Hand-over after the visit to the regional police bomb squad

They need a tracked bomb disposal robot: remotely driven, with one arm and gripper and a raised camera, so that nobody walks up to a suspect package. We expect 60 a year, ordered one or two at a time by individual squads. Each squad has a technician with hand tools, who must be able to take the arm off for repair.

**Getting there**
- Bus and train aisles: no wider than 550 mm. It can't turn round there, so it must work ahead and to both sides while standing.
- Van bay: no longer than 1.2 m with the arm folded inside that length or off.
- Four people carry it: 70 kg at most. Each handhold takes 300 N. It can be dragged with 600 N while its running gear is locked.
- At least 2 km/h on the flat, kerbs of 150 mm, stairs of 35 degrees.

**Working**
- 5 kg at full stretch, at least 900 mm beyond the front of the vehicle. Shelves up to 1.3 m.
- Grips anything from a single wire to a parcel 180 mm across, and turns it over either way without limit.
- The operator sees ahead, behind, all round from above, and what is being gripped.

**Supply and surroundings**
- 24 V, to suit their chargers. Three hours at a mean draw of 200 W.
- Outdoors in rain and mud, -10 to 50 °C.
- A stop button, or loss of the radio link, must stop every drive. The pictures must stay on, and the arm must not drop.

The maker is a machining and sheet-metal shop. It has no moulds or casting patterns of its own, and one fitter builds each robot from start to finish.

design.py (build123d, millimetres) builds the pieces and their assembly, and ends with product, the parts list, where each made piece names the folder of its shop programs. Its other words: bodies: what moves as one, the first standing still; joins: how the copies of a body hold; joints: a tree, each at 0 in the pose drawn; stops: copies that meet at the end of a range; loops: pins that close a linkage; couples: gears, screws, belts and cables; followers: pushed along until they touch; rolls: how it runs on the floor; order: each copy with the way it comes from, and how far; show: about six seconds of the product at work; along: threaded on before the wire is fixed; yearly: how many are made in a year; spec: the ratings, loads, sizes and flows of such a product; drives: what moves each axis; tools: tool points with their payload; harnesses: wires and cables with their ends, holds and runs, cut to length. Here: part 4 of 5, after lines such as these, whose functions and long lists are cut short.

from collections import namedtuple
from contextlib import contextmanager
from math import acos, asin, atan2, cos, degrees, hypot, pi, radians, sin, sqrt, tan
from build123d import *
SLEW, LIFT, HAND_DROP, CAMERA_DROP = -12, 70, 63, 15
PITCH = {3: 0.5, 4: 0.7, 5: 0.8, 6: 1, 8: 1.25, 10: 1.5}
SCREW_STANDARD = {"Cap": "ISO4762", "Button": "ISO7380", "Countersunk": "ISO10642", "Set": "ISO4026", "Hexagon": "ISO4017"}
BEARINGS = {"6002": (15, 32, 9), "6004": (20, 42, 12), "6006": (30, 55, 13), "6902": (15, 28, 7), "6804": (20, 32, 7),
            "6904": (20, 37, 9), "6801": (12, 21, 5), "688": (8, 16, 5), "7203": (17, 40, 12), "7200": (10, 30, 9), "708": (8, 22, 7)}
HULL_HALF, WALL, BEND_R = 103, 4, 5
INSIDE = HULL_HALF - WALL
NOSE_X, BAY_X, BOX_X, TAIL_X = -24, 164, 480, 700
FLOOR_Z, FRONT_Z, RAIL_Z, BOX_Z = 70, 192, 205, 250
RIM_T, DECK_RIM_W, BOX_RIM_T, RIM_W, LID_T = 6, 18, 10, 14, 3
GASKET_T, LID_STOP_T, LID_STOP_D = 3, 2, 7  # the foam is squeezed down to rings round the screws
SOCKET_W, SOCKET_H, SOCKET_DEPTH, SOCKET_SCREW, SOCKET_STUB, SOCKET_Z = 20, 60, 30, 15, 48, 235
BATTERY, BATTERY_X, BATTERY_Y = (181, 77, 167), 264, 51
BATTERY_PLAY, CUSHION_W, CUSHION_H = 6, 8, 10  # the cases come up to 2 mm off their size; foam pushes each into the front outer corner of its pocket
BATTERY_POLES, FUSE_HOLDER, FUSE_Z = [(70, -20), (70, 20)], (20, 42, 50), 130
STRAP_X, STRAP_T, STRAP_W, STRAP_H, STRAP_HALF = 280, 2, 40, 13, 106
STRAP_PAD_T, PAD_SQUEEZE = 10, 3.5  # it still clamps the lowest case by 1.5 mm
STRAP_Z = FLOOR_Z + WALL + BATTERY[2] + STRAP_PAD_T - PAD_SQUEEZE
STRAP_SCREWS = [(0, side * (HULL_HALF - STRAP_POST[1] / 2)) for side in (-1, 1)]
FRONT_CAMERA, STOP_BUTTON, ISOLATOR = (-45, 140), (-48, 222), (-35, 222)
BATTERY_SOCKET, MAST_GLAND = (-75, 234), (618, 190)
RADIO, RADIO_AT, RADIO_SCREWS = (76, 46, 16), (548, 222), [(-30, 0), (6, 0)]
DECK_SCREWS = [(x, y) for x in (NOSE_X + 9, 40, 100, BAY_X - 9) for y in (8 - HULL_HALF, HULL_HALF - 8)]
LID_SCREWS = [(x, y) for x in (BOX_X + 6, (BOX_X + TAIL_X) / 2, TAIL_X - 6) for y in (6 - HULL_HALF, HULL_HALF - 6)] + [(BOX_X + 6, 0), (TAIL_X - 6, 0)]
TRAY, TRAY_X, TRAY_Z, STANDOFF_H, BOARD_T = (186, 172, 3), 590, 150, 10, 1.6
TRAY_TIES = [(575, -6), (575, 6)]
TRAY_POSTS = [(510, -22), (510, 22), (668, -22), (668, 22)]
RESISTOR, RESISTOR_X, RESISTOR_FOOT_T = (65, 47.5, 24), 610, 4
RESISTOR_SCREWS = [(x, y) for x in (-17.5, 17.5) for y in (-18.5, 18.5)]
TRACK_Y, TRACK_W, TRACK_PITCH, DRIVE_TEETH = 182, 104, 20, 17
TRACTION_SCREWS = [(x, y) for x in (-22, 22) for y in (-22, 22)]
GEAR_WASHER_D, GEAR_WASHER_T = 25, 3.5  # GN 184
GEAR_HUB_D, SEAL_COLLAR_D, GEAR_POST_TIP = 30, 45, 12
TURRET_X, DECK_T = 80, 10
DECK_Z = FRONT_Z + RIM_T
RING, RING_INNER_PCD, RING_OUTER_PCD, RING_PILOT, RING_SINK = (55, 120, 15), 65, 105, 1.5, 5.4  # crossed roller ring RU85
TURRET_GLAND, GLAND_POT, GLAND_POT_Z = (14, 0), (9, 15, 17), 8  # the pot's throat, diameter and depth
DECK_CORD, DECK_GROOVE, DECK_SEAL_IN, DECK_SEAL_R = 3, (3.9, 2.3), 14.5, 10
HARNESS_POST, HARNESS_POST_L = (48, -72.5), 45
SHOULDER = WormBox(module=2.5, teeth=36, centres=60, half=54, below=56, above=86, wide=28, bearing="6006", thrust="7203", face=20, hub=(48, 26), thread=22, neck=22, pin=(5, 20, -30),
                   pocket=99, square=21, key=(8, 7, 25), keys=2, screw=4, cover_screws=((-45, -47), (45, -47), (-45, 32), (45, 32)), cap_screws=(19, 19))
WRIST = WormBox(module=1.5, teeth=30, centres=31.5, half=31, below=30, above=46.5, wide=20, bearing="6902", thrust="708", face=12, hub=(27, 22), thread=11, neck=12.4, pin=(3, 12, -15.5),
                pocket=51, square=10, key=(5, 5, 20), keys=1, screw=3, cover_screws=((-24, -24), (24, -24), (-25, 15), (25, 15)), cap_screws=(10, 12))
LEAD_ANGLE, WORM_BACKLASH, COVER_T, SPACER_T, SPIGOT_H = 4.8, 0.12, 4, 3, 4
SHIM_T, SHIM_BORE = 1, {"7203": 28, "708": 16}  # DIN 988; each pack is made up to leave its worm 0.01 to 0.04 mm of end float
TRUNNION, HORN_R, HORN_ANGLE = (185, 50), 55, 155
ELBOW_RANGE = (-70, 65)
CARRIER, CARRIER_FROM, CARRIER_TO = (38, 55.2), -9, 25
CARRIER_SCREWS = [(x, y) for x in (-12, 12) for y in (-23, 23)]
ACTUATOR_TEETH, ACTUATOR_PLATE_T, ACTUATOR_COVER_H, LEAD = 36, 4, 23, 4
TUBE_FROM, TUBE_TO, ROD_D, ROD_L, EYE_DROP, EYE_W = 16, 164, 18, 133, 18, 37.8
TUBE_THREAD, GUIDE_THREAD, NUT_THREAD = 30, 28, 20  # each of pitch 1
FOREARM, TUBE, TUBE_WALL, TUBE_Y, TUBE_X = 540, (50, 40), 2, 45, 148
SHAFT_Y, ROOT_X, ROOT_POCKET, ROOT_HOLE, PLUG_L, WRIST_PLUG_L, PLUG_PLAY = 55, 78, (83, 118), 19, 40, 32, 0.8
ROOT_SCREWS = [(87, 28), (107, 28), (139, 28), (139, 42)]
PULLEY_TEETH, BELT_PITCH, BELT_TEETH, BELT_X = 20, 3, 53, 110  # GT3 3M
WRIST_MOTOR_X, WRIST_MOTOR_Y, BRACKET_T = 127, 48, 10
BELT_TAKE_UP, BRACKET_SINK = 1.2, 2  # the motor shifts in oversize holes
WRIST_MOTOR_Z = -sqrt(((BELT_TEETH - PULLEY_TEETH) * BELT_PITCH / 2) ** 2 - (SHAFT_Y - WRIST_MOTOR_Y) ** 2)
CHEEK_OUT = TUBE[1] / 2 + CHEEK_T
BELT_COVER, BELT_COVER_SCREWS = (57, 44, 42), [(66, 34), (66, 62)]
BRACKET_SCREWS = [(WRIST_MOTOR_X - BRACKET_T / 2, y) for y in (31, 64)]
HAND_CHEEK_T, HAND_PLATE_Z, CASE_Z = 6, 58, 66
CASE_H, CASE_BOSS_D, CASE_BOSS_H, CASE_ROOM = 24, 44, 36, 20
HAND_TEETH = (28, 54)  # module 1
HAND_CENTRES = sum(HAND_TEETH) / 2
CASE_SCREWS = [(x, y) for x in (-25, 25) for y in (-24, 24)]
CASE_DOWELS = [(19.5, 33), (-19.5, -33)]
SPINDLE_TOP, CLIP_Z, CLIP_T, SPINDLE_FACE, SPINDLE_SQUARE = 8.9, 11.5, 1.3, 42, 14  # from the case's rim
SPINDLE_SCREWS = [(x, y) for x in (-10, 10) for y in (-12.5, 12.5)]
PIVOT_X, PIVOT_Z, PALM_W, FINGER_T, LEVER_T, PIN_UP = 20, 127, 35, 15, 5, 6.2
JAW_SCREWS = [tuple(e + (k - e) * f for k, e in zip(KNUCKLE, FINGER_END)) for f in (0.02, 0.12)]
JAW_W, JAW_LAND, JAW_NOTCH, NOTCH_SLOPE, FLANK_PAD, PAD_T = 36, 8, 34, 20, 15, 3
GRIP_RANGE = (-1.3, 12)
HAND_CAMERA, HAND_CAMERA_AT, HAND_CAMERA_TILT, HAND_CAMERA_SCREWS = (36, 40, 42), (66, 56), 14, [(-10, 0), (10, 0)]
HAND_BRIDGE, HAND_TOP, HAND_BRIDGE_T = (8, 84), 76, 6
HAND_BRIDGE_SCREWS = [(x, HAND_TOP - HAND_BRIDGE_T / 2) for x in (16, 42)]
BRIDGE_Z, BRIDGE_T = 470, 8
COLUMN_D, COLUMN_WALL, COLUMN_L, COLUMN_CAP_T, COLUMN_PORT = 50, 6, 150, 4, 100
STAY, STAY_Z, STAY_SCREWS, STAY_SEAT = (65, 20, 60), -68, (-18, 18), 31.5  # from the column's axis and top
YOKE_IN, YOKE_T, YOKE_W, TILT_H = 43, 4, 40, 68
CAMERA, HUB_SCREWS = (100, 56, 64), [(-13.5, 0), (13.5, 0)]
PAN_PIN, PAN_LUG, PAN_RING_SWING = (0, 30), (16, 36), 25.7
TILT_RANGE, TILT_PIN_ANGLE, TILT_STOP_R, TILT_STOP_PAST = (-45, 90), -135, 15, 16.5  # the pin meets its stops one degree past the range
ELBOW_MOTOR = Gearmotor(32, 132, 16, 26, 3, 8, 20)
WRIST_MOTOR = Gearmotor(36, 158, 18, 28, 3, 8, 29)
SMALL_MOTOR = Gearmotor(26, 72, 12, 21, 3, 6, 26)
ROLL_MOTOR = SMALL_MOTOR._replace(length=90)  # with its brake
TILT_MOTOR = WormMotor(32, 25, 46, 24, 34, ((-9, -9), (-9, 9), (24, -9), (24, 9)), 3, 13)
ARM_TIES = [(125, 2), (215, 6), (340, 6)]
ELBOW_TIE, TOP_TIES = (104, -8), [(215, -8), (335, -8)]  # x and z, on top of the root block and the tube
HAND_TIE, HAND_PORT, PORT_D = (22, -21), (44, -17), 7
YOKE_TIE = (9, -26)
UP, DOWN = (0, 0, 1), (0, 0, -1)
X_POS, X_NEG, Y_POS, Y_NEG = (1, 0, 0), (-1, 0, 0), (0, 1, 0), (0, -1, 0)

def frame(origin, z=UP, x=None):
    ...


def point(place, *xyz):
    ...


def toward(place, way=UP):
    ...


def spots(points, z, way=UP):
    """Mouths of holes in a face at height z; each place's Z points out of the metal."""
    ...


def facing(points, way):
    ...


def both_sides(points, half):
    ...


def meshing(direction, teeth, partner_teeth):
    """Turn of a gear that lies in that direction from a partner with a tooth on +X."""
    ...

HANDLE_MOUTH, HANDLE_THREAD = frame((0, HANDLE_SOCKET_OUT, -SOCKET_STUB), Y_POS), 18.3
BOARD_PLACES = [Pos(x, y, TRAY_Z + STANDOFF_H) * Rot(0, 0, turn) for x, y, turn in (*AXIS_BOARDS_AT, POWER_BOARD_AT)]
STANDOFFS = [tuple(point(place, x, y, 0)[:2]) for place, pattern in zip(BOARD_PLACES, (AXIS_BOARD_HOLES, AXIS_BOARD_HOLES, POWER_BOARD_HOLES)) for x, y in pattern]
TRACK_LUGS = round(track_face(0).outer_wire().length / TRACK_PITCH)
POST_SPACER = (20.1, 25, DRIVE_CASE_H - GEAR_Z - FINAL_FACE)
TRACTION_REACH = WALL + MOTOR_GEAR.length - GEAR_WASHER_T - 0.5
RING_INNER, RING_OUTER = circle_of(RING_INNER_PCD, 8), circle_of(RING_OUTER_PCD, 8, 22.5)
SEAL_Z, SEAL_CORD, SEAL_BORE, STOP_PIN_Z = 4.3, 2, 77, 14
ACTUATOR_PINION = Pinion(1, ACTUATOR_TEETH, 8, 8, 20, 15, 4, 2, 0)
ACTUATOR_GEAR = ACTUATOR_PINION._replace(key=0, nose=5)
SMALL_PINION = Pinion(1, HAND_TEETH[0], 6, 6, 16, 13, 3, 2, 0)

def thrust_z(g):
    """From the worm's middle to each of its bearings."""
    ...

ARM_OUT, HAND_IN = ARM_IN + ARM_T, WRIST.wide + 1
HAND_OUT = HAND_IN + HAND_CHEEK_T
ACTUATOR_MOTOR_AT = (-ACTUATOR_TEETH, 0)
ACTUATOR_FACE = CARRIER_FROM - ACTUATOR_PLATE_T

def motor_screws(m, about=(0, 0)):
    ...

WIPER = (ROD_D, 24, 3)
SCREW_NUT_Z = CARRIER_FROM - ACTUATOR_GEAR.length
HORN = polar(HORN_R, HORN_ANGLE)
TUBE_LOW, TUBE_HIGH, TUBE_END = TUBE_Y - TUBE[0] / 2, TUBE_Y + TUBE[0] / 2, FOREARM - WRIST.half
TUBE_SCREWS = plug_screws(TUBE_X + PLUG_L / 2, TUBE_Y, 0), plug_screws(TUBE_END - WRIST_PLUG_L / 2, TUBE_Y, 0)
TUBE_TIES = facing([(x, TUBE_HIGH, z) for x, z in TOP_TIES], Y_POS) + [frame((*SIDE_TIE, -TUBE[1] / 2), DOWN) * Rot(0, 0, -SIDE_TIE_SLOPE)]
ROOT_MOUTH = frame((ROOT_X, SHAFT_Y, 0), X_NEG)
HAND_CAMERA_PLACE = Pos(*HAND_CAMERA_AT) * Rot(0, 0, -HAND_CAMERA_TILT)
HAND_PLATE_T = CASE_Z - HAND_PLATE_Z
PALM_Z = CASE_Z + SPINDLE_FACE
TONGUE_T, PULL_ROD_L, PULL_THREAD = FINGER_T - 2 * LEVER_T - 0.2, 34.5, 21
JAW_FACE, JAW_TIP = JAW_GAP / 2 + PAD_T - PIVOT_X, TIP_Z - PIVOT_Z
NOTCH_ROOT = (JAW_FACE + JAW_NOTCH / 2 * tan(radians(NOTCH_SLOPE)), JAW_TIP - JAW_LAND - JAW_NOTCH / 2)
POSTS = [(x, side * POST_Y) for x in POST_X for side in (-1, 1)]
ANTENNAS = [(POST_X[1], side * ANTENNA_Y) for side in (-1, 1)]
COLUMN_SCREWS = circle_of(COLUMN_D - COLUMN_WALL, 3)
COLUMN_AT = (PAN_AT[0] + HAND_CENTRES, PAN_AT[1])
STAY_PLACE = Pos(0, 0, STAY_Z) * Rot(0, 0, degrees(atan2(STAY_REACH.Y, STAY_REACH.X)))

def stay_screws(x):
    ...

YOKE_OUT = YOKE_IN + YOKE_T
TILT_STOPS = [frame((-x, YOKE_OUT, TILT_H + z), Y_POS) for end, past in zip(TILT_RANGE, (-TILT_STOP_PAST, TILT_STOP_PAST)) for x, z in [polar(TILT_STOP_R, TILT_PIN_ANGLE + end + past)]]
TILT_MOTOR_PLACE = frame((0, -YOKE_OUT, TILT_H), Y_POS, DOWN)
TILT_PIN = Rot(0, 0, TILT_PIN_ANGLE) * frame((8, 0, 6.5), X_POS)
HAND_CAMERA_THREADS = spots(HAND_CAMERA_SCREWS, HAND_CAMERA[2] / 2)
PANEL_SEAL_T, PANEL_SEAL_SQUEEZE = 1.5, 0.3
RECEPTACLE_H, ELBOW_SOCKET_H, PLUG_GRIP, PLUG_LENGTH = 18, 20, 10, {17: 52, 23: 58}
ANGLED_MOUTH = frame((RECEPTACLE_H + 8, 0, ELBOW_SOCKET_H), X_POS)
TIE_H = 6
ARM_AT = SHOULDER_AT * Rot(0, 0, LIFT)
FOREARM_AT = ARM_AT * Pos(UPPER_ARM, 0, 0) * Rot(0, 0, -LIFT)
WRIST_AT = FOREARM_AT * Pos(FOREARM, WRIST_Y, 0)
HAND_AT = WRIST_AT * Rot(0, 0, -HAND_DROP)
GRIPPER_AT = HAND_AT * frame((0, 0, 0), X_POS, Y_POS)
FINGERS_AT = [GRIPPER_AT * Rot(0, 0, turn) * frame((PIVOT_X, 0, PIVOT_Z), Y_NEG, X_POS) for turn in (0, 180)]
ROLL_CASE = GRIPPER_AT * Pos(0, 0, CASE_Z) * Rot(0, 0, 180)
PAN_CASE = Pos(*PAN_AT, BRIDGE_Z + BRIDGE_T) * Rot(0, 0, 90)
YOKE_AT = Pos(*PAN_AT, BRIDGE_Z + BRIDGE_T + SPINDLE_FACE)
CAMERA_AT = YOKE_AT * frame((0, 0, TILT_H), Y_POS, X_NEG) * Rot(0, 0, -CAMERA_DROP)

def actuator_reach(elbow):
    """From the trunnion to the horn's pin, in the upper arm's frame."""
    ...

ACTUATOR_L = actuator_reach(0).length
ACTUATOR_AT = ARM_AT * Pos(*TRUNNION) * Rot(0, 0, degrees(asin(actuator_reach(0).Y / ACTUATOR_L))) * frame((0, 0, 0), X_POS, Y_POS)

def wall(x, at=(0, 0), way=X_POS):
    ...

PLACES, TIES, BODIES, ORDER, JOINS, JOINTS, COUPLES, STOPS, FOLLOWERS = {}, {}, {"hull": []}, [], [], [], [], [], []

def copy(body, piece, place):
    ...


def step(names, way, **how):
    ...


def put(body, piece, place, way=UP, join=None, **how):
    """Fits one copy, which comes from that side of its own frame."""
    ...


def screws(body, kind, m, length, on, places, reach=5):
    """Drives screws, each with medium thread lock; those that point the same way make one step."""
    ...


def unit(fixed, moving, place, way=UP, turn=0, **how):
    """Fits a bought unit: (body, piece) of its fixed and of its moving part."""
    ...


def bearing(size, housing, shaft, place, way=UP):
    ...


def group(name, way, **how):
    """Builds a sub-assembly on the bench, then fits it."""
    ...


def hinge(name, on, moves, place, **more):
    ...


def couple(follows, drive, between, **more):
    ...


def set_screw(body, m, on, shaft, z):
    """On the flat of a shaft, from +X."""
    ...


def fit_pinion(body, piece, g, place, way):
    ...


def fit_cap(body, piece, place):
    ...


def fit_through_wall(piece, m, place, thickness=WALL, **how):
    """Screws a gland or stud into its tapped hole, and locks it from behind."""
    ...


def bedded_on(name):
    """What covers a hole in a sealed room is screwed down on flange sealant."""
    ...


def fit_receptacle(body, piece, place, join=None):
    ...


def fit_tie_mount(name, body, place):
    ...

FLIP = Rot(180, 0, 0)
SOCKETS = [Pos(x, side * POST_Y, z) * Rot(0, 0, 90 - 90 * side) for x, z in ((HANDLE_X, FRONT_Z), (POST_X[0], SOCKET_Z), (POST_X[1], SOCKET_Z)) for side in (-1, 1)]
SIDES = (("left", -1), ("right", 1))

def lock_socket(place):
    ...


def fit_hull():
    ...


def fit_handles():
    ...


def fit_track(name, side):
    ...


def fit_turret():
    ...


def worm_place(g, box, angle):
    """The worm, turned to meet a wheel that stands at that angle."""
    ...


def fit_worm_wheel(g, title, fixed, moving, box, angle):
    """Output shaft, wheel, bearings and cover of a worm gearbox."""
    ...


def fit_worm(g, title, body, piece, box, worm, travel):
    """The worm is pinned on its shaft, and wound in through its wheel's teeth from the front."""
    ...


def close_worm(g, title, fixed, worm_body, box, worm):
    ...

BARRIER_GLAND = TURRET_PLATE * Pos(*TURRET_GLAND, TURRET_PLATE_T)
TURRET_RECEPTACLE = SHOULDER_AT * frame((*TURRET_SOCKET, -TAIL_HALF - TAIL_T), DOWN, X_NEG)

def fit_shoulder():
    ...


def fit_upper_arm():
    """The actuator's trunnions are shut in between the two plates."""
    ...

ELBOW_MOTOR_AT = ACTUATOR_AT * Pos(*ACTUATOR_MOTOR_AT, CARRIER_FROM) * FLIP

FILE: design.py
def fit_actuator():
    at, g = ACTUATOR_AT, ACTUATOR_GEAR
    rod_at, gear_z = at * Pos(0, 0, ACTUATOR_L - EYE_DROP - ROD_L), CARRIER_FROM - g.length - g.nose
    eye = at * frame((0, 0, ACTUATOR_L), Y_POS, UP)
    turn = meshing(180, g.teeth, g.teeth)
    with group("elbow actuator", toward(ARM_AT)):
        put("actuator", "Actuator carrier", at)
        for z in (0, CARRIER_FROM):
            bearing("7200", "actuator", "lead screw", at * Pos(0, 0, z), DOWN)
        step([copy("lead screw", "Lead screw", at), copy("actuator rod", "Lead screw nut", rod_at)], toward(at))
        put("actuator rod", "Actuator rod", rod_at)  # the threads of nut, eye, tube and guide take strong thread lock
        put("actuator", "Actuator tube", at)
        guide = put("actuator", "Rod guide", at * Pos(0, 0, TUBE_TO))
        put("actuator", "Rod wiper", at * Pos(0, 0, TUBE_TO + 1), join=(guide, "press"))
        name = put("actuator rod", "Rod eye", eye, X_POS)
        for place in both_sides([(0, 0)], EYE_W / 2):
            put("actuator rod", "Flanged bush", eye * place, join=(name, "press"))
        put("actuator", "Actuator plate", at * Pos(0, 0, ACTUATOR_FACE), DOWN)
        unit(("actuator", "Elbow motor"), ("elbow pinion", "Elbow motor shaft"), ELBOW_MOTOR_AT, DOWN, -turn)
        screws("actuator", "Countersunk", 3, 10, ELBOW_MOTOR_AT, spots(motor_screws(ELBOW_MOTOR), ACTUATOR_PLATE_T))
        driven = fit_pinion("lead screw", "Actuator gear", g, at * Pos(0, 0, gear_z), DOWN)
        put("lead screw", "Lock nut M8", at * Pos(0, 0, SCREW_NUT_Z) * FLIP)
        driver = fit_pinion("elbow pinion", "Actuator pinion", ACTUATOR_PINION, at * Pos(*ACTUATOR_MOTOR_AT, gear_z) * Rot(0, 0, turn), DOWN)
        put("actuator", "Actuator cover", at * Pos(0, 0, ACTUATOR_FACE), DOWN)
        screws("actuator", "Cap", 4, 35, at, spots(CARRIER_SCREWS, ACTUATOR_FACE - ACTUATOR_COVER_H, DOWN))
    hinge("actuator swing", "upper arm", "actuator", ARM_AT * Pos(*TRUNNION), range=[-9, 1])
    hinge("actuator stroke", "actuator", "actuator rod", at * Pos(0, 0, TUBE_TO), type="slide", range=[actuator_reach(a).length - ACTUATOR_L for a in reversed(ELBOW_RANGE)])
    hinge("lead screw", "actuator", "lead screw", at)
    hinge("elbow pinion", "actuator", "elbow pinion", ELBOW_MOTOR_AT * FLIP)
    couple("lead screw", "actuator stroke", ["Lead screw-1", "Lead screw nut-1"], ratio=-360 / LEAD, unit=True)
    couple("elbow pinion", "lead screw", [driver, driven], ratio=-1)


WRIST_MOTOR_AT = FOREARM_AT * frame((WRIST_MOTOR_X, WRIST_MOTOR_Y, WRIST_MOTOR_Z), X_NEG, DOWN)


def fit_forearm():
    g, at = WRIST, FOREARM_AT
    worm = worm_place(g, WRIST_AT, -HAND_DROP)
    pulley, driver = worm * Pos(0, 0, BELT_X - FOREARM) * FLIP, WRIST_MOTOR_AT * Pos(0, 0, WRIST_MOTOR_X - BELT_X)
    with group("forearm", toward(at, X_POS)):
        put("forearm", "Wrist housing", WRIST_AT)
        bearing(g.thrust, "forearm", "line shaft", worm * FLIP * Pos(0, 0, thrust_z(g)), DOWN)
        fit_worm_wheel(g, "Wrist", "forearm", "hand", WRIST_AT, -HAND_DROP)
        shaft = fit_worm(g, "Wrist", "line shaft", "Line shaft", WRIST_AT, worm, 500)
        close_worm(g, "Wrist", "forearm", "line shaft", WRIST_AT, worm)
        tube = put("forearm", "Forearm tube", at, X_NEG, ("Wrist housing-1", "glue"))
        screws("forearm", "Button", 5, 12, at, TUBE_SCREWS[1][5])
        screws("forearm", "Countersunk", 3, 10, at, TUBE_SCREWS[1][3])
        root = put("forearm", "Root block", at, X_NEG, (tube, "glue"), travel=110)
        screws("forearm", "Button", 5, 12, at, TUBE_SCREWS[0][5])
        screws("forearm", "Countersunk", 3, 10, at, TUBE_SCREWS[0][3])
        _, inner = bearing("688", "forearm", "line shaft", worm * Pos(0, 0, ROOT_POCKET[1] + 1 - FOREARM), DOWN)
        JOINS.append([inner, shaft, "press"])  # a push fit on the ground h6 bar; the ring's balls keep it in place
        driven = put("line shaft", "Plain pulley", pulley)
        set_screw("line shaft", 3, pulley, 8, 9)
        put("forearm", "Blanking plug", at * ROOT_MOUTH, join=(root, "press"))
        put("forearm", "Right elbow cheek", at * Pos(0, 0, TUBE[1] / 2))
        with group("left elbow cheek", toward(at, DOWN)):
            put("forearm", "Left elbow cheek", at * Pos(0, 0, -CHEEK_OUT))
            put("forearm", "Wrist motor bracket", at * frame((WRIST_MOTOR_X - BRACKET_T, WRIST_MOTOR_Y, WRIST_MOTOR_Z), X_POS, Y_POS), Y_NEG)
            screws("forearm", "Countersunk", 4, 16, at, spots(BRACKET_SCREWS, -TUBE[1] / 2))
        screws("forearm", "Countersunk", 5, 20, at, both_sides(ROOT_SCREWS, CHEEK_OUT))
        unit(("forearm", "Wrist motor"), ("wrist pulley", "Wrist motor shaft"), WRIST_MOTOR_AT, DOWN)
        screws("forearm", "Button", 3, 16, WRIST_MOTOR_AT, spots(motor_screws(WRIST_MOTOR), BRACKET_T - BRACKET_SINK))
        # The belt's free loop goes in through the cheek's window behind the line shaft, and slides forward with the motor's pulley.
        with group("wrist belt", None, path=[toward(at, (-19, 0, 0)), toward(at, (0, 2 * (WRIST_MOTOR_Y - SHAFT_Y), 2 * WRIST_MOTOR_Z))]):
            small = put("wrist pulley", "Pulley", driver)
            belt = put("forearm", "Wrist belt", at * frame((BELT_X, 0, 0), X_POS, Y_POS), DOWN)
        set_screw("wrist pulley", 3, driver, 8, 9)
        put("forearm", "Belt cover", at * Pos(0, 0, -CHEEK_OUT), DOWN)
        screws("forearm", "Cap", 4, 35, at, spots(BELT_COVER_SCREWS, 14 - CHEEK_OUT - BELT_COVER[2], DOWN))
        for (name, _), end in zip(SIDES, (at * FLIP, at)):
            put("forearm", "Elbow bush", end * Pos(0, 0, CHEEK_OUT), join=(f"{name.title()} elbow cheek-1", "press"))
        put("upper arm", "Elbow sleeve", at)
    put("upper arm", "Elbow axle", at)
    for end in (at, at * FLIP):
        fit_cap("upper arm", "End washer", end * Pos(0, 0, ARM_OUT))
    pin = put("forearm", "Dowel 8x55", at * Pos(*HORN, -27.5))
    JOINS.extend([pin, f"{name.title()} elbow cheek-1", "press"] for name, _ in SIDES)
    hinge("elbow", "upper arm", "forearm", at, range=list(ELBOW_RANGE))
    hinge("wrist", "forearm", "hand", WRIST_AT, range=[HAND_DROP - 135, HAND_DROP + 45])
    hinge("line shaft", "forearm", "line shaft", worm)
    hinge("wrist pulley", "forearm", "wrist pulley", WRIST_MOTOR_AT * FLIP)
    couple("line shaft", "wrist", ["Wrist worm-1", "Wrist worm wheel-1"], ratio=g.teeth)
    couple("wrist pulley", "line shaft", [small, driven], belt=belt)

def small_motor_place(case, side):
    return case * Pos(0, side * HAND_CENTRES, -HAND_PLATE_T)


def fit_small_motor(title, fixed, case, side, far):
    """A gearmotor under a gear case; its pinion meets the spindle's gear (far) or the grip screw's."""
    body, motor, turn = f"{title.lower()} pinion", small_motor_place(case, side), meshing(90 * side, *HAND_TEETH)
    unit((fixed, f"{title} motor"), (body, f"{title} motor shaft"), motor, DOWN, turn)
    screws(fixed, "Countersunk", 3, 16, motor, spots(motor_screws(SMALL_MOTOR), HAND_PLATE_T))
    place = motor * Rot(0, 0, turn) * (Pos(0, 0, HAND_PLATE_T + CASE_ROOM - 1) * FLIP if far else Pos(0, 0, HAND_PLATE_T + 1))
    hinge(body, fixed, body, motor)
    name = fit_pinion(body, "Spindle pinion" if far else "Small pinion", SMALL_PINION, place, DOWN if far else UP)
    if far:
        _, inner = bearing("6801", fixed, body, motor * Pos(0, 0, HAND_PLATE_T + CASE_ROOM))
        JOINS.append([inner, name, "press"])
    return name


def fit_spindle(fixed, moving, case, spindle, length):
    """Spindle, bearings, case and gear, built up on what the spindle carries."""
    name = put(moving, "Spindle", spindle, DOWN)
    screws(moving, "Countersunk", 3, length, spindle, spots(SPINDLE_SCREWS, CASE_BOSS_H + 1, DOWN))
    _, first = bearing("6804", fixed, moving, case * Pos(0, 0, CASE_BOSS_H - BEARINGS["6804"][2]), DOWN)
    put(fixed, "Gear case", case, DOWN)
    _, second = bearing("6804", fixed, moving, case * Pos(0, 0, CASE_ROOM), DOWN)
    JOINS.extend([[first, name, "press"], [second, name, "press"]])
    gear = put(moving, "Spindle gear", case, DOWN)
    clip = case * Pos(0, 0, CLIP_Z) * Rot(0, 0, 90)
    put(moving, "E-clip", clip, path=[toward(clip, (-22, 0, 0)), toward(clip, (0, 0, -40))])
    return gear


def fit_hand():
    case, rod_at = ROLL_CASE, GRIPPER_AT * Pos(0, 0, PIVOT_Z - PIN_UP)
    camera = HAND_AT * HAND_CAMERA_PLACE
    for name, side in SIDES:
        put("hand", "Wrist spacer", (HAND_AT if side > 0 else HAND_AT * FLIP) * Pos(0, 0, HAND_IN - SPACER_T))
        with group(f"{name} hand cheek", toward(HAND_AT, (0, 0, side))):
            cheek = put("hand", "Hand cheek", HAND_AT * Pos(0, 0, side * (HAND_IN + HAND_CHEEK_T / 2) - HAND_CHEEK_T / 2))
            put("hand", "Grommet", HAND_AT * frame((*HAND_PORT, side * HAND_OUT), (0, 0, side)), join=(cheek, "press"))  # its ribs are squeezed in the hole
            if side < 0:  # from beside the hand it looks in between the fingers
                put("hand", "Gripper camera", camera * Pos(0, 0, -HAND_OUT - HAND_CAMERA[2] / 2), DOWN)
                screws("hand", "Button", 4, 12, camera, spots(HAND_CAMERA_SCREWS, -HAND_IN))
    put("hand", "Hand bridge", HAND_AT * frame((0, HAND_TOP - HAND_BRIDGE_T, 0), Y_POS, X_POS))
    screws("hand", "Button", 3, 16, HAND_AT, both_sides(HAND_BRIDGE_SCREWS, HAND_OUT))
    with group("hand", toward(case)):
        plate = put("hand", "Hand plate", case)
        for place in spots(CASE_DOWELS, -7):
            put("hand", "Dowel 3x12", case * place, join=(plate, "press"))
        bearing("6801", "hand", "grip screw", case * Pos(0, 0, -BEARINGS["6801"][2]))
        roll, grip = fit_small_motor("Roll", "hand", case, -1, True), fit_small_motor("Grip", "hand", case, 1, False)
        with group("gripper", toward(case)):
            palm = put("palm", "Palm", GRIPPER_AT * Pos(0, 0, PALM_Z))
            gear = fit_spindle("hand", "palm", case, case, 12)
            with group("fingers", toward(case)):
                name = put("pull rod", "Pull rod", rod_at)
                for body, at in zip(("front finger", "rear finger"), FINGERS_AT):
                    put(body, "Finger", at)
                    jaw = put(body, "Jaw", at)
                    screws(body, "Countersunk", 4, 12, at, spots(JAW_SCREWS, FINGER_T / 2))
                    put(body, "Tip pad", at * frame((JAW_FACE, JAW_TIP - JAW_LAND / 2, 0), X_NEG, Y_POS), Y_POS, (jaw, "glue"))
                    for side in (1, -1):
                        flank = at * Pos(*NOTCH_ROOT) * Rot(0, 0, side * NOTCH_SLOPE)
                        put(body, "Jaw pad", flank * frame((0, side * (FLANK_PAD / 2 + 2.5), 0), X_NEG, Y_POS), Y_POS, (jaw, "glue"))
                put("pull rod", "Dowel 4x14", rod_at * frame((0, -7, 0), Y_POS), join=(name, "press"))
            for at in FINGERS_AT:
                put("palm", "Dowel 6x35", at * Pos(0, 0, -PALM_W / 2), join=(palm, "press"))
            put("grip screw", "Thrust washer", case * Pos(0, 0, SPINDLE_TOP - 1.1), DOWN)
            screw = put("grip screw", "Grip screw gear", case, DOWN)
    screws("hand", "Cap", 3, 40, case, spots(CASE_SCREWS, CASE_H))
    hinge("wrist roll", "hand", "palm", case * Pos(0, 0, CASE_H))
    hinge("grip", "palm", "pull rod", rod_at, type="slide", range=list(GRIP_RANGE))
    hinge("grip screw", "hand", "grip screw", case)
    for body, at in zip(("front finger", "rear finger"), FINGERS_AT):
        hinge(body, "palm", body, at, range=[-40, 4])
    ratio = -HAND_TEETH[1] / HAND_TEETH[0]
    couple("roll pinion", "wrist roll", [roll, gear], ratio=ratio)
    # The grip motor also turns this screw along with the palm while the hand rolls
    couple("grip screw", "grip", [screw, "Pull rod-1"], ratio=-360 / PITCH[6])
    couple("grip pinion", "grip screw", [grip, screw], ratio=ratio)


RADIOS_AT = [frame((RADIO_AT[0], side * INSIDE, RADIO_AT[1]), (0, -side, 0)) for _, side in SIDES]
BATTERY_RECEPTACLE = wall(BOX_X, BATTERY_SOCKET, X_NEG)
SWITCHES_AT = {"Emergency stop button": wall(TAIL_X, STOP_BUTTON), "Isolator switch": wall(BOX_X, ISOLATOR, X_NEG)}
BATTERIES_AT = [Pos(BATTERY_X, side * BATTERY_Y, FLOOR_Z + WALL) for _, side in SIDES]
RESISTOR_AT = Pos(RESISTOR_X, 0, FLOOR_Z + WALL)


def fit_electrics():
    put("hull", "Braking resistor", RESISTOR_AT, join=bedded_on("Hull tub-1"))  # the hull is its heat sink
    screws("hull", "Button", 4, 8, RESISTOR_AT, spots(RESISTOR_SCREWS, RESISTOR_FOOT_T))
    for place in spots(TRAY_POSTS, FLOOR_Z + WALL):
        put("hull", "Tray post", place, join=bedded_on("Hull tub-1"))
    screws("hull", "Button", 4, 12, Pos(), spots(TRAY_POSTS, FLOOR_Z, DOWN))
    with group("board tray", UP):
        tray = put("hull", "Board tray", Pos(0, 0, TRAY_Z))
        for place in spots(STANDOFFS, TRAY_Z):
            put("hull", "Standoff", place, DOWN, (tray, "press"))  # self-clinching
        for (name, _), place in zip(SIDES, spots(TRAY_TIES, TRAY_Z + TRAY[2])):
            fit_tie_mount(f"{name} tray", "hull", place)
    screws("hull", "Button", 4, 12, Pos(), spots(TRAY_POSTS, TRAY_Z + TRAY[2]))
    for piece, place in zip(("Axis board", "Axis board", "Power board"), BOARD_PLACES):
        put("hull", piece, place)
    screws("hull", "Button", 3, 6, Pos(), spots(STANDOFFS, TRAY_Z + STANDOFF_H + BOARD_T))
    for piece, place, side in zip(("Command radio", "Video transmitter"), RADIOS_AT, ("Box side-1", "Box side-2")):
        put("hull", piece, place, join=bedded_on(side), path=[toward(place, (0, 0, 15)), [0, 0, 100]])
        screws("hull", "Button", 4, 10, place, spots(RADIO_SCREWS, -WALL, DOWN))
    for piece, place in SWITCHES_AT.items():
        put("hull", "Panel seal", place)
        put("hull", piece, place)
        put("hull", "Panel nut", place * Pos(0, 0, -WALL) * FLIP, path=[toward(place, (0, 0, -40)), [0, 0, 100]])
    fit_receptacle("hull", "Battery receptacle", BATTERY_RECEPTACLE, bedded_on("Rear bulkhead-1"))


FUSE_AT = Pos(BATTERY_X + (BATTERY[0] + FUSE_HOLDER[0]) / 2, BATTERY_Y, FUSE_Z)


def fit_batteries():
    for place in (BATTERIES_AT[0], BATTERIES_AT[1] * Pos(0, 0, CUSHION_H) * Rot(180, 0, 0)):
        put("hull", "Battery cushion", place, toward(place), ("Battery frame-1", "glue"), travel=180)
    with group("battery pack", UP, travel=180):
        for place in BATTERIES_AT:
            battery = put("hull", "Battery", place)
        put("hull", "Main fuse", FUSE_AT, X_POS, (battery, "glue"))  # on acrylic foam tape
    at = Pos(STRAP_X, 0, STRAP_Z)
    with group("battery strap", UP):
        strap = put("hull", "Battery strap", at)
        put("hull", "Strap pad", at * Pos(0, 0, -STRAP_PAD_T), DOWN, (strap, "glue"))
    step([copy("hull", "Thumb screw", at * place) for place in spots(STRAP_SCREWS, STRAP_T)], UP)


COLUMN = Pos(*COLUMN_AT, BRIDGE_Z) * Rot(0, 0, 180)
MAST_RECEPTACLE = COLUMN * Pos(0, 0, -COLUMN_L - COLUMN_CAP_T) * FLIP
LAMP_AT = CAMERA_AT * frame((0, CAMERA[1] / 2, 0), Y_POS, X_POS)


def fit_mast():
    for socket in SOCKETS[2:]:
        put("hull", "Bridge post", socket * Pos(0, 0, -SOCKET_DEPTH))
        lock_socket(socket)
    hubs = [CAMERA_AT * place for place in both_sides([(0, 0)], CAMERA[2] / 2)]
    with group("mast", UP):
        plate = put("hull", "Bridge plate", Pos(0, 0, BRIDGE_Z))
        for place in spots(CASE_DOWELS, -7):
            put("hull", "Dowel 3x12", PAN_CASE * place, join=(plate, "press"))
        small = fit_small_motor("Pan", "hull", PAN_CASE, -1, True)
        column = put("hull", "Mast column", COLUMN, DOWN)
        put("hull", "Grommet", COLUMN * frame((COLUMN_D / 2, 0, -COLUMN_PORT), X_POS), join=(column, "press"))  # its ribs are squeezed in the hole
        screws("hull", "Countersunk", 3, 16, COLUMN, spots(COLUMN_SCREWS, BRIDGE_T))
        put("hull", "Column stay", COLUMN * STAY_PLACE, X_POS)
        screws("hull", "Button", 4, 12, COLUMN * STAY_PLACE, stay_screws(STAY_SEAT), 40)
        put("hull", "Column cap", MAST_RECEPTACLE * Pos(0, 0, -COLUMN_CAP_T))
        screws("hull", "Button", 3, 10, MAST_RECEPTACLE, spots(COLUMN_SCREWS, 0))
        with group("camera head", UP):
            yoke = put("camera yoke", "Camera yoke", YOKE_AT)
            [pan_pin] = screws("camera yoke", "Button", 4, 10, YOKE_AT, spots([PAN_PIN], YOKE_T))
            stop_ring = put("pan stop ring", "Pan stop ring", PAN_CASE, DOWN)
            gear = fit_spindle("hull", "camera yoke", PAN_CASE, YOKE_AT * Pos(0, 0, -SPINDLE_FACE), 8)
            put("camera yoke", "Pan liner", PAN_CASE, DOWN, ("Spindle-2", "glue"))
            fit_tie_mount("yoke", "camera yoke", YOKE_AT * Pos(*YOKE_TIE, YOKE_T) * Rot(0, 0, -35))
            put("camera yoke", "Flanged bush", YOKE_AT * frame((0, YOKE_IN, TILT_H), Y_NEG), join=(yoke, "press"), path=[[0, -10, 0], [0, 0, 60]])
            with group("camera", UP):
                put("camera", "Zoom camera", CAMERA_AT)
                put("camera", "Lamp", LAMP_AT)
                for hub in hubs:
                    put("camera", "Camera hub", hub)
                    screws("camera", "Countersunk", 3, 8, hub, spots([(y, x) for x, y in HUB_SCREWS], 3))
                tilt_pin = put("camera", "Dowel 4x14", hubs[0] * TILT_PIN * Pos(0, 0, -3.8), join=("Camera hub-1", "press"))
            tilt_stops = screws("camera yoke", "Button", 4, 10, YOKE_AT, TILT_STOPS)
            motor = YOKE_AT * TILT_MOTOR_PLACE
            step([copy("camera yoke", "Tilt motor", motor), copy("camera", "Tilt motor shaft", CAMERA_AT * Pos(0, 0, -YOKE_OUT))], Y_NEG)
            screws("camera yoke", "Cap", 3, 30, motor, spots(TILT_MOTOR.screws, -TILT_MOTOR.h, DOWN))
            put("camera", "Dowel 8x16", hubs[0] * Pos(0, 0, 0.5))
            set_screw("camera", 3, hubs[0], 9, 6.5)
            set_screw("camera", 3, hubs[1], 8, 6.5)
        heads = [screws("hull", "Cap", 3, 30, PAN_CASE, [place])[0] for place in spots(CASE_SCREWS, CASE_H)]
    screws("hull", "Countersunk", 6, 20, Pos(), spots(POSTS, BRIDGE_Z + BRIDGE_T))
    fit_receptacle("hull", "Mast receptacle", MAST_RECEPTACLE)
    for place in spots(ANTENNAS, BRIDGE_Z + BRIDGE_T):
        fit_through_wall("Antenna", 16, place, BRIDGE_T)
    hinge("camera pan", "hull", "camera yoke", PAN_CASE * Pos(0, 0, CASE_H), range=[-180, 180])
    hinge("pan stop ring", "hull", "pan stop ring", PAN_CASE * Pos(0, 0, CASE_H), range=[-PAN_RING_SWING, PAN_RING_SWING])
    hinge("camera tilt", "camera yoke", "camera", CAMERA_AT, range=[CAMERA_DROP + end for end in TILT_RANGE])
    FOLLOWERS.append({"joint": "pan stop ring", "between": [stop_ring, pan_pin], "pushed": True})
    STOPS.extend({"joint": "pan stop ring", "at": way * PAN_RING_SWING, "between": [stop_ring, head]} for way, head in zip((1, -1), heads))
    STOPS.extend({"joint": "camera tilt", "at": CAMERA_DROP + end, "between": [tilt_pin, stop]} for end, stop in zip(TILT_RANGE, tilt_stops))
    couple("pan pinion", "camera pan", [small, gear], ratio=-HAND_TEETH[1] / HAND_TEETH[0])


PLUGS_AT = {"Battery plug": BATTERY_RECEPTACLE * Pos(0, 0, RECEPTACLE_H), "Mast plug": MAST_RECEPTACLE * Pos(0, 0, RECEPTACLE_H), "Shoulder plug": TURRET_RECEPTACLE * ANGLED_MOUTH}


def fit_tie_mounts():
    for k, place in enumerate(spots(ARM_TIES, -ARM_OUT, DOWN)):
        fit_tie_mount(f"arm {k + 1}", "upper arm", ARM_AT * place)
    fit_tie_mount("root", "forearm", FOREARM_AT * frame((ELBOW_TIE[0], TUBE_HIGH, ELBOW_TIE[1]), Y_POS))
    for name, place in zip(("top 1", "top 2", "side"), TUBE_TIES):
        fit_tie_mount(name, "forearm", FOREARM_AT * place)
    for name, place in zip(("right cheek", "left cheek"), both_sides([HAND_TIE], HAND_OUT)):
        fit_tie_mount(name, "hand", HAND_AT * place)


def fit_arm():
    """The arm is built, wired and tested on its deck; one plug joins it to the hull as the deck is lowered."""
    with group("arm", UP, travel=120):
        fit_turret()
        fit_shoulder()
        fit_upper_arm()
        fit_forearm()
        fit_hand()
        fit_tie_mounts()
        put("turret", "Shoulder plug", PLUGS_AT["Shoulder plug"])
        put("turret", "Gland potting", BARRIER_GLAND * Pos(0, 0, GLAND_POT_Z), join=("Barrier gland-1", "glue"), in_place="poured")
        put("hull", "Deck seal", Pos(TURRET_X, 0, DECK_Z + DECK_GROOVE[1] / 2), DOWN, travel=120)
    screws("hull", "Countersunk", 5, 16, Pos(), spots(DECK_SCREWS, DECK_Z + DECK_T))


def close_up():
    for piece in ("Battery plug", "Mast plug"):
        put("hull", piece, PLUGS_AT[piece], path=[toward(PLUGS_AT[piece], (0, 0, 20)), [0, -80, 20]])
    lid = Pos(0, 0, BOX_Z + BOX_RIM_T + LID_STOP_T)
    put("hull", "Lid gasket", Pos(0, 0, BOX_Z + BOX_RIM_T), path=[[0, 0, 20], [300, 0, 0]])
    step([copy("hull", "Lid stop", place) for place in spots(LID_SCREWS, BOX_Z + BOX_RIM_T)], None, path=[[0, 0, 20], [300, 0, 0]])
    put("hull", "Box lid", lid, path=[[0, 0, 20], [300, 0, 0]])
    screws("hull", "Button", 4, 10, lid, spots(LID_SCREWS, LID_T))


fit_hull()
for track_side in SIDES:
    fit_track(*track_side)
fit_handles()
fit_electrics()
fit_batteries()
fit_arm()
fit_mast()
close_up()

# ================================================================ pieces
AL, SHEET, HARD_AL = "aluminium 6061-T6", "aluminium 5052-H32", "aluminium 7075-T6"
STAINLESS, GEAR_STEEL, BRONZE = "stainless steel 303", "alloy steel 42CrMo4", "phosphor bronze"
PAINT, BLACK, PALE, DARK_STEEL = "#26282b paint", "#1d1e20 anodised", "#e2e4e6 anodised", "blackened steel"


def made(material, finish, names):
    return {name: {"folder": name.lower().replace(" ", "_"), "material": material, "finish": finish} for name in names.split(", ")}


def bought(name, finish, grams, material="aluminium 6061-T6", **more):
    return {"bought": name, "finish": finish, "grams": grams, "material": material, **more}


def threads(places, d, depth, pitch=None, male=False):
    return [{"male": male, "d": d, "pitch": pitch or PITCH[d], "from": point(p, 0, 0, 0), "to": point(p, 0, 0, -depth)} for p in places]


def motor_pieces(title, name, grams, tapped_holes, finish="black paint"):
    return {f"{title} motor": bought(name, finish, grams, threads=tapped_holes), f"{title} motor shaft": {"bought": name, "finish": "steel", "material": "stainless steel 420"}}


def face_threads(m):
    return threads(spots(motor_screws(m), 0), m.screw, 9)


def worm_set(title, g, worm_grams, wheel_grams):
    worm = f"case-hardened and ground worm, module {g.module}, one start, bore {BEARINGS[g.thrust][0]} with pin hole"
    wheel = f"throated worm wheel, CuSn12Ni rim on a steel hub, module {g.module}, {g.teeth} teeth, bore {BEARINGS[g.bearing][0]} with keyway"
    return {f"{title} worm": bought(worm, "steel", worm_grams, "case-hardening steel 16MnCr5"), f"{title} worm wheel": bought(wheel, "bronze", wheel_grams, BRONZE)}


BALL_SCREW = "ball screw 12x4 with machined end and threaded nut"
ENCODER = "battery-free multi-turn absolute encoder on RS-485"
PIECES = {
    **made(SHEET, PAINT, "Hull tub, Box side, Nose plate, Front bulkhead, Rear bulkhead, Tail plate, Deck rim, Box rim, Battery frame, Box lid, Battery strap, Tow pad, Camera yoke"),
    **made("structural steel S355", PAINT, "Tow bracket"),
    **made(AL, PAINT, "Crossmember, Frame stub, Strap post, Post socket, Handle socket, Frame plate"),
    **made(AL, "#4b4e52 paint", "Forearm tube, Left tail cheek, Right tail cheek"),
    **made(SHEET, PALE, "Board tray, Socket bracket"),
    **made(AL, PALE, "Road wheel, Idler wheel, Drive wheel, Hub cap, Belt cover, Wrist motor bracket, Turret motor plate, Turret spacer, Camera hub, Pan liner, Hand bridge"),
    **made(AL, BLACK, "Bearing tube, Drive bearing tube, Frame sleeve, Frame block, End washer, Deck, Turntable, Turret plate, Shoulder housing, Shoulder cover, "
                      "Shoulder worm cap, Motor adapter, Tail end, Arm web, Actuator carrier, Actuator plate, Actuator cover, Actuator tube, Left elbow cheek, "
                      "Right elbow cheek, Root block, Wrist housing, Wrist cover, Wrist worm cap, Hand cheek, Hand plate, Gear case, Bridge post, Bridge plate, "
                      "Mast column, Column stay, Column cap, Pan stop ring, Left drive case, Right drive case, Drive cover, Seal collar"),
    **made(HARD_AL, BLACK, "Arm plate, Rod eye, Palm, Finger"),
    **made(HARD_AL, PALE, "Jaw"),
    **made(STAINLESS, "stainless steel", "Wheel axle, Drive axle, Shoulder shaft, Wrist shaft, Shoulder spacer, Wrist spacer, Elbow axle, Elbow sleeve, Actuator rod, Line shaft, Spindle"),
    **made(GEAR_STEEL, PAINT, "Left handle, Right handle, Rear handle"),
    **made(GEAR_STEEL, DARK_STEEL, "Turret gear, Turret pinion, Worm shaft, Actuator gear, Actuator pinion, Spindle gear, Grip screw gear, Small pinion, Spindle pinion"),
    **made("case-hardening steel 16MnCr5", "steel", "Motor gear, Middle gear, Axle gear"),
    **made(BRONZE, "bronze", "Pull rod, Rod guide"),
    **made("foam", "black rubber", "Lid gasket, Strap pad, Battery cushion"),  # closed-cell EPDM
    **made("rubber EPDM", "black rubber", "Jaw pad, Tip pad"),
    **made("HDPE", "black plastic", "Wear strip, Return strip"),
    **made("HDPE", "#a9aaa6 plastic", "Ramp strip"),
    **made("FR4", "green", "Axis board, Power board"),
    "Shoulder cap": {"folder": "hub_cap", "material": AL, "finish": BLACK},
    **motor_pieces("Traction", "brushless right-angle gear motor 24 V 250 W 26:1 with CAN drive, safe-torque-off input, encoder and 1.2 N m spring-applied brake", 2500,
                   threads(spots(TRACTION_SCREWS, 0), 5, 11)),
    **motor_pieces("Turret", f"self-locking worm gear motor 24 V 30 W 340:1 IP65 with suppressor and {ENCODER}", 420, [], "zinc steel"),
    **motor_pieces("Shoulder", f"planetary gear motor 24 V 120 W 91:1 IP65 with suppressor, 0.4 N m spring-applied brake and {ENCODER}", 1020, [], "#2c3a4d paint"),
    **motor_pieces("Elbow", f"planetary gear motor 24 V 90 W 35:1 IP65 with suppressor, 0.25 N m spring-applied brake and {ENCODER}", 520, face_threads(ELBOW_MOTOR)),
    **motor_pieces("Wrist", f"planetary gear motor 24 V 30 W 30:1 IP65 with suppressor, 0.1 N m spring-applied brake and {ENCODER}", 560, face_threads(WRIST_MOTOR)),
    **motor_pieces("Roll", f"planetary gear motor 24 V 15 W 330:1 IP65 with suppressor, 0.03 N m spring-applied brake and {ENCODER}", 215, face_threads(ROLL_MOTOR)),
    **motor_pieces("Grip", f"planetary gear motor 24 V 25 W 28:1 IP65 with suppressor and {ENCODER}", 160, face_threads(SMALL_MOTOR)),
    **motor_pieces("Pan", f"planetary gear motor 24 V 6 W 330:1 IP65 with suppressor and {ENCODER}", 150, face_threads(SMALL_MOTOR)),
    **motor_pieces("Tilt", f"self-locking worm gear motor 24 V 6 W 600:1 IP65 with suppressor and {ENCODER}", 170, []),
    # Matched sets in line contact: at the rated torques their flanks bear about 380 MPa by DIN 3996, and may bear 520.
    **worm_set("Shoulder", SHOULDER, 195, 830),
    **worm_set("Wrist", WRIST, 45, 160),
    **{f"{title} worm shims": {"bought": f"pack of shim rings DIN 988 {SHIM_BORE[g.thrust]}x{BEARINGS[g.thrust][1]}x{SHIM_T}, made up in steps of 0.025", "material": "stainless steel 304", "finish": "steel"}
       for title, g in (("Shoulder", SHOULDER), ("Wrist", WRIST))},
    "Track belt": bought(f"endless corded rubber track belt, {TRACK_W} wide, {TRACK_LUGS} lugs of 20 mm pitch with two rows of guide horns between wheel lanes", "#3a3a3a rubber", 1980, "rubber CR"),
    "Gear washer": bought(f"countersunk shaft end washer GN 184, {GEAR_WASHER_D} mm", "blackened steel", 11, "steel C45"),
    "Post spacer": {"bought": "spacer ring {:g}x{:g}x{:g}".format(*POST_SPACER), "finish": "stainless steel", "material": "stainless steel 304"},
    "V-ring": bought(f"V-ring seal VA-{SEAL_COLLAR_D}", "black rubber", 5, "rubber NBR"),
    **{name: bought(f"toothed pulley GT3 3M, 20 teeth, bore 8, {flanges}", PALE, 12, threads=threads(facing([(9, 0, 9)], X_POS), 3, 5))
       for name, flanges in (("Pulley", "two flanges"), ("Plain pulley", "no flange"))},
    "Blanking plug": bought(f"rubber blanking plug for a {ROOT_HOLE} mm hole", "black rubber", 1, "rubber EPDM"),
    "Wrist belt": bought("toothed belt GT3 159-3M-9", "black rubber", 4, "rubber CR"),
    "Lead screw": bought(BALL_SCREW, "steel", 135, "bearing steel 100Cr6", threads=threads([Pos(0, 0, SCREW_NUT_Z + 2)], 8, 10, male=True)),
    "Lead screw nut": bought(BALL_SCREW, "steel", 75, "bearing steel 100Cr6", threads=threads([frame((0, 0, 0), DOWN)], NUT_THREAD, 8, 1, True)),
    "Rod wiper": bought("wiper ring {}x{}x{}".format(*WIPER), "black rubber", 1, "rubber NBR"),
    "Elbow bush": bought("flanged plain bush 18x20x12, PTFE lined", "bronze", 7, "stainless steel 304"),
    "Deck seal": bought(f"O-ring 205x{DECK_CORD} EPDM", "black rubber", 6, "rubber EPDM"),
    "Deck socket": bought("D-sub socket, 50 machined contacts of 7.5 A", "zinc steel", 25, "PBT-GF30"),
    "Jack post": bought("D-sub jack post M3x6", "stainless steel", 1, STAINLESS, threads=threads([Pos()], 3, 6, male=True)),
    "Slewing bearing outer": bought("crossed roller bearing RU85 55x120x15", "steel", 630, "bearing steel 100Cr6"),
    "Slewing bearing inner": bought("crossed roller bearing RU85 55x120x15", "steel", 340, "bearing steel 100Cr6", threads=threads(spots(RING_INNER, 0, DOWN), 5, RING[2])),
    "Turret seal": {"bought": f"ORING {SEAL_BORE}x{SEAL_CORD}"},
    "Battery": bought("sealed LiFePO4 battery 12.8 V 30 Ah with 60 A protection circuit, thermistor, pull loop and leads", "#3c4668 plastic", 3200, "ABS"),
    "Main fuse": bought("slow blade fuse 32 V 40 A in a sealed holder with leads", "black plastic", 45, "PA6-GF30"),
    "Braking resistor": bought("aluminium-housed braking resistor 4.7 ohm 100 W with leads", "#b89b4a anodised", 115),
    "Command radio": bought("command radio modem 12 V 3 W with CAN port and link relay", PALE, 90),
    "Video transmitter": bought("video transmitter 12 V 8 W with four-camera switch", PALE, 100),
    "Antenna": bought("glass-fibre dipole antenna 50 ohm, M16 stud", "black plastic", 190, "PA6-GF30", threads=threads([Pos()], 16, 12, 1.5, True)),
    "Zoom camera": bought("zoom camera 12 V 4 W IP66", "black paint", 380,
                          threads=threads(both_sides([(y, x) for x, y in HUB_SCREWS], CAMERA[2] / 2), 3, 7) + threads(facing([(0, CAMERA[1] / 2, 0)], Y_POS), 8, 10)),
    "Lamp": bought("LED spot lamp 12 V 5 W IP67, M8 stud", "#33353f paint", 150, threads=threads([Pos()], 8, 8, male=True)),
    "Gripper camera": bought("colour camera with lamps 12 V 2 W IP67", "#55595a paint", 85, threads=threads(HAND_CAMERA_THREADS, 4, 8)),
    "Rear camera": bought("reversing camera with lamps 12 V 3 W IP67", "black paint", 180),
    "Front camera": bought("flush bullet camera 12 V 1 W IP67, M16", "black paint", 25, threads=threads([Pos()], 16, 26, 1.5, True)),
    "Emergency stop button": bought("emergency stop button 22 mm, latching, 24 V 3 A", "#b3201a plastic", 45, "PA6-GF30", threads=threads([Pos()], 22, 14, 1, True)),
    "Isolator switch": bought("rotary battery isolator switch 22 mm, 48 V 50 A", "black plastic", 60, "PA6-GF30", threads=threads([Pos()], 22, 14, 1, True)),
    "Panel seal": {"bought": f"rubber sealing washer 22x29x{PANEL_SEAL_T}", "finish": "black rubber", "material": "rubber EPDM"},
    "Panel nut": bought("knurled panel nut M22x1", "black plastic", 2, "PA6-GF30", threads=threads([Pos(0, 0, 5)], 22, 5, 1)),
    "Battery receptacle": bought("flange socket M23 IP67, 2 pins 50 A", "blackened steel", 45),
    "Mast receptacle": bought("flange socket M17, 17 pins", "blackened steel", 25),
    "Angled receptacle": bought("angled flange socket M17, 8 pins", "blackened steel", 45),
    "Battery plug": bought("overmoulded plug M23 IP67, 2 pins 50 A", "#e8b020 plastic", 70, "TPU"),
    "Mast plug": bought("overmoulded plug M17, 17 pins", "#e8b020 plastic", 40, "TPU"),
    "Shoulder plug": bought("overmoulded plug M17, 8 pins", "#e8b020 plastic", 40, "TPU"),
    "Gland M12": {"bought": "GLAND M12", "finish": "black plastic"},
    "Gland M16": {"bought": "GLAND M16", "finish": "black plastic"},
    "Barrier gland": bought("barrier cable gland M16x1.5 IP68 with compound pot and sealing washer", "black plastic", 9, "PA6-GF30", threads=threads([Pos()], 16, 8, 1.5, True)),
    "Gland potting": bought("two-part polyurethane potting resin", "black plastic", 3, "resin"),
    "Tie mount": bought("screw-down cable tie mount 15x10, black", "black plastic", 1, "PA6"),
    "Grommet": {"bought": f"push-in rubber cable grommet for a {PORT_D} mm hole", "finish": "black rubber", "material": "rubber EPDM"},
    "Handle grip": bought("rubber grip for a 12 mm bar", "black rubber", 30, "rubber EPDM"),
    "Tray post": bought("hexagon spacer M4x76, tapped both ends", PALE, 11, threads=threads([frame((0, 0, TRAY_Z - FLOOR_Z - WALL)), frame((0, 0, 0), DOWN)], 4, 12)),
    "Harness post": bought(f"hexagon spacer M3x{HARNESS_POST_L}, tapped both ends", PALE, 4, threads=threads([frame((0, 0, HARNESS_POST_L)), frame((0, 0, 0), DOWN)], 3, 9)),
    "Standoff": {"bought": f"STANDOFF M3x{STANDOFF_H}"},
    "Flanged bush": bought("flanged plain bush 8x10x6, PTFE lined", "bronze", 2, "stainless steel 304"),
    "Trunnion bush": bought("flanged plain bush 14x16x6, PTFE lined", "bronze", 4, "stainless steel 304"),
    "Thumb screw": bought("captive knurled thumb screw M5x14", "stainless steel", 20, STAINLESS, threads=threads([Pos()], 5, 14, male=True)),
    "Breather drain": bought("breather drain plug M12x1.5 IP66", "stainless steel", 10, STAINLESS, threads=threads([Pos()], 12, WALL, 1.5, True)),
    "Washer M10": {"bought": "thick washer DIN 7349 M10", "material": STAINLESS, "finish": "stainless steel"},
    "Washer M6": {"bought": "large washer ISO 7093 M6", "material": STAINLESS, "finish": "stainless steel"},
    "Lid stop": {"bought": f"spacer ring 4.3x{LID_STOP_D}x{LID_STOP_T}", "finish": "stainless steel", "material": "stainless steel 304"},
    **{f"Gland nut M{m}": {"bought": f"gland lock nut M{m}x1.5", "finish": "stainless steel", "material": STAINLESS, "threads": threads([Pos(0, 0, 3)], m, 3, 1.5)} for m in (12, 16)},
    "Thrust washer": bought("thrust washer 6x14x1, PTFE lined", "bronze", 1, BRONZE),
    "E-clip": {"bought": "DIN6799 12"},
    "Lock nut M8": {"bought": "ISO4032 M8 with thread lock", "finish": "stainless steel"},
    **{name: {"bought": f"{SCREW_STANDARD[name.split()[0]]} {name.split()[2]} with thread lock", "finish": "stainless steel"} for name in PLACES if name.split()[0] in SCREW_STANDARD},
    **{f"Dowel {size}": {"bought": f"ISO2338 {size}"} for size in ("3x12", "6x10", "8x16")},
    **{f"Dowel {size}": {"bought": f"hardened dowel pin ISO 8734 {size}", "material": "stainless steel 420", "finish": "stainless steel"} for size in ("4x14", "5x20", "6x35", "8x55")},
    **{name: {"bought": f"parallel key DIN 6885 B {name.split()[2]}", "material": "steel C45", "finish": "steel"} for name in PLACES if name.startswith("Square-ended key")},
    **{name: {"bought": f"parallel key DIN 6885 A {name.split()[1]}", "material": "steel C45", "finish": "steel"} for name in PLACES if name.startswith("Key")},
    **{f"Bearing {size} {part}": {"bought": f"BEARING {size}"} for size in ("6002", "6004", "6902", "6804", "6801", "688") for part in ("outer", "inner")},
    **{f"Bearing {size} {part}": bought(f"{kind} ball bearing {size} " + "{}x{}x{}".format(*BEARINGS[size]), "steel", round(share * grams), "bearing steel 100Cr6")
       for size, kind, grams in (("6006", "sealed", 116), ("6904", "sealed", 37), ("7203", "angular contact", 65), ("7200", "angular contact", 30), ("708", "angular contact", 12))
       for part, share in (("outer", 0.7), ("inner", 0.3))},
}
for receptacle, plug, m, mouth in (("Battery receptacle", "Battery plug", 23, Pos(0, 0, RECEPTACLE_H)), ("Mast receptacle", "Mast plug", 17, Pos(0, 0, RECEPTACLE_H)),
                                   ("Angled receptacle", "Shoulder plug", 17, ANGLED_MOUTH)):
    PIECES[receptacle]["threads"], PIECES[plug]["threads"] = threads([mouth], m, PLUG_GRIP + 2, 1, True), threads([Pos()], m, PLUG_GRIP, 1)
for radio in ("Command radio", "Video transmitter"):
    PIECES[radio]["threads"] = threads(spots(RADIO_SCREWS, 0, DOWN), 4, 8)
PIECES["Rear handle"]["threads"] = threads([Pos(0, 0, -3)], 10, 13, male=True)
PIECES["Handle socket"]["threads"] = threads([HANDLE_MOUTH], 10, HANDLE_THREAD)
PIECES["Traction motor shaft"]["threads"] = threads([Pos(0, 0, TRACTION_REACH)], 5, 14)
PIECES["Actuator rod"]["threads"] = threads([frame((0, 0, ROD_L + 2.5), DOWN)], 10, 10, male=True) + threads([frame((0, 0, 0), DOWN)], NUT_THREAD, 9.5, 1)
PIECES["Actuator carrier"]["threads"] = threads([Pos(0, 0, CARRIER_TO)], TUBE_THREAD, 10.5, 1)
PIECES["Actuator tube"]["threads"] = threads([Pos(0, 0, CARRIER_TO - 2)], TUBE_THREAD, 7, 1, True) + threads([Pos(0, 0, TUBE_TO)], GUIDE_THREAD, 9.5, 1)
PIECES["Rod guide"]["threads"] = threads([Pos(0, 0, -2)], GUIDE_THREAD, 6, 1, True)
PIECES["Rod eye"]["threads"] = threads(facing([(-EYE_DROP, 0, 0)], X_NEG), 10, EYE_DROP - 5)
PIECES["Grip screw gear"]["threads"] = threads([frame((0, 0, 14), DOWN)], 6, 25, male=True)
PIECES["Pull rod"]["threads"] = threads([frame((0, 0, -PULL_ROD_L), DOWN)], 6, PULL_THREAD)

# ================================================================ wiring
# Rails: BAT 25.6 V, from two batteries in series through the 40 A fuse on the pack and the isolator; 33 A with tracks, shoulder and elbow all at their
#   rated torques, and 47 A for some seconds at the tracks' peak. VDRIVE: BAT through relay K1 and the soft start's MOSFETs; the stop button and the radio's
#   link contact open both, and the axis boards read both back. From VDRIVE: V_LEFT and V_RIGHT, 20 A each; VM_A, 10 A; VM_B, 15 A; V_DUMP, 8 A. VAUX 3 A, ahead of
#   the relay, feeds +12V (2 A: radios, logic, and 0.2 A of VENC for each axis board's encoders) and +12V_CAM (2 A: cameras, lamp).
# The brake chopper puts the resistor on J12 across VDRIVE above 31 V, where it takes 200 W, and whenever the stop loop is open: the rail then falls within 30 ms.
# Traction motors, 11.5 A each: own drives, encoders and spring-applied brakes, on CAN; "Left track" and "Right track" leads from the power board's J3 and J4.
#   The stop loop's end, COIL, feeds their safe-torque-off inputs: without it they stop switching and their brakes close, whatever the rail does.
# The bridges' current limits bound each joint's torque. Each motor's absolute encoder gives the joint's angle at switch-on, over a twisted RS-485 pair.
# The power board also carries a tilt sensor, by which the controller shortens the arm's reach on a cross slope.
# Axis board A: J2 shoulder (4.9 A, brake) and turret (1.9 A) by "Trunk", "Arm" and "Shoulder lead"; J3 pan and tilt (0.2 A) by "Mast lead" and "Mast head".
# Axis board B: J2 elbow (4.9 A, brake) and wrist (1.9 A, brake) by "Trunk" and "Arm"; J3 roll (1 A, brake) and grip (2.4 A) by these and "Hand".
# Cameras, each on 75 ohm coax: front and gripper on J9, zoom on J10 (zoom and lamp are commanded up the coax), rear on J11.
BUS_PINS = ("+12V", "CANH", "CHECK", "VM", "VM", "ADDRESS", "CANL", None, "GND", "GND")
MOTOR_PINS = {1: (1, 9, 4, 12, 3, 11, 2, 10), 2: (16, 8, 5, 13, 6, 14, 7, 15), 3: (1, 8, 4, 11, 3, 10, 2, 9), 4: (14, 7, 5, 12, 6, 13)}  # by channel, in the order of motor_nets
RADIO_PINS = ("+12V", "GND", "CANH", "CANL", "STOP", "COIL")


def motor_nets(channel):
    return f"M{channel}A", f"M{channel}B", "VENC", "GND", "DATA_A", "DATA_B", "VBRAKE", f"BRAKE{channel}"


def camera_nets(channel):
    return "+12V_CAM", "GND", f"VIDEO{channel}", f"SCREEN{channel}"


VIDEO_PINS = (*RADIO_PINS[:4], *(net for channel in range(1, 5) for net in camera_nets(channel)[2:]))


def end(on, by, place, at=(0, 0, 0), out=UP, **more):
    return {"on": on, "by": by, "at": point(place, *at), "out": toward(place, out), **more}


def socket(board, ref, **more):
    return {"board": board, "ref": ref, "keyed": "by label and length of lead", **more}


def gland(size, number):
    place = PLACES[f"Gland M{size}"][number - 1]
    return {"by": f"Gland M{size}-{number}", "at": point(place, 0, 0, 8), "along": toward(place)}


def ties(bundle, *names):
    return {name: {"tie": mount, "at": point(place, 0, 0, TIE_H + bundle / 2), "along": toward(place, X_POS)} for name, (mount, place) in TIES.items() if name in names}


def led(place, *points):
    return [point(place, *p) for p in points]


def covered(cover, *via):
    return {"via": list(via), "cover": cover}


def braided(*via):
    return covered("braid", *via)


def solder_cups(on, place, pins, z=-8):
    return end(on, "solder", place, (0, 0, z), DOWN, pins={str(k + 1): point(place, x, y, z) for k, (x, y) in enumerate(pins)})


def wires(nets, a, pins_a, b, pins_b, kinds):
    return [[net, f"{a}.{p}", f"{b}.{q}", *kind] for net, p, q, kind in zip(nets, pins_a, pins_b, kinds)]


def pair(size, amps, colours=("red", "black")):
    return [(f"{size} {colour}", amps) for colour in colours]


def cable(kind, d, nets, a, pins_a, b, pins_b, kinds):
    return {"kind": kind, "d": d, "from": a, "to": b, "cores": [[net, str(p), str(q), *core] for net, p, q, core in zip(nets, pins_a, pins_b, kinds)]}


def coax(*link):
    return cable("75 ohm torsion-rated micro coax", 1.8, *link, [("clear", 0.02), ("black", 0.02)])


def twisted_pair(*link):
    return cable("2x0.08 torsion-rated twisted pair cable", 1.5, *link, [("yellow", 0.02), ("green", 0.02)])


def circuit(name, a, pins_a, b, pins_b=range(1, 9), video=coax):
    """The wires and the signal cable of one motor or camera, between two ends."""
    if name in CAMERAS:
        channel, amps = CAMERAS[name]
        nets = camera_nets(channel)
        return wires(nets, a, pins_a, b, pins_b, pair("AWG26 PTFE", amps)), video(nets[2:], a, pins_a[2:], b, pins_b[2:])
    channel, amps, brake = MOTORS[name]
    nets, power = motor_nets(channel), pair(f"AWG{22 if amps > 1.2 else 24 if amps > 0.2 else 26} PTFE", amps)
    single = wires(nets, a, pins_a, b, pins_b, power + pair("AWG28 PTFE", 0.02, ("brown", "blue")))
    single += wires(nets[6:], a, pins_a[6:], b, pins_b[6:], pair("AWG28 PTFE", brake, ("orange", "grey"))) if brake else []
    return single, twisted_pair(nets[4:], a, pins_a[4:], b, pins_b[4:])


def circuits(*links, **more):
    single, cables = zip(*(circuit(*link, **more) for link in links))
    return {"wires": sum(single, []), "cables": list(cables)}


def pins_in_turn(*names):
    """The contacts that each motor or camera takes in a common plug."""
    pins, first = {}, 1
    for name in names:
        pins[name] = range(first, first + (4 if name in CAMERAS else 8 if MOTORS[name][2] else 6))
        first = pins[name].stop
    return pins
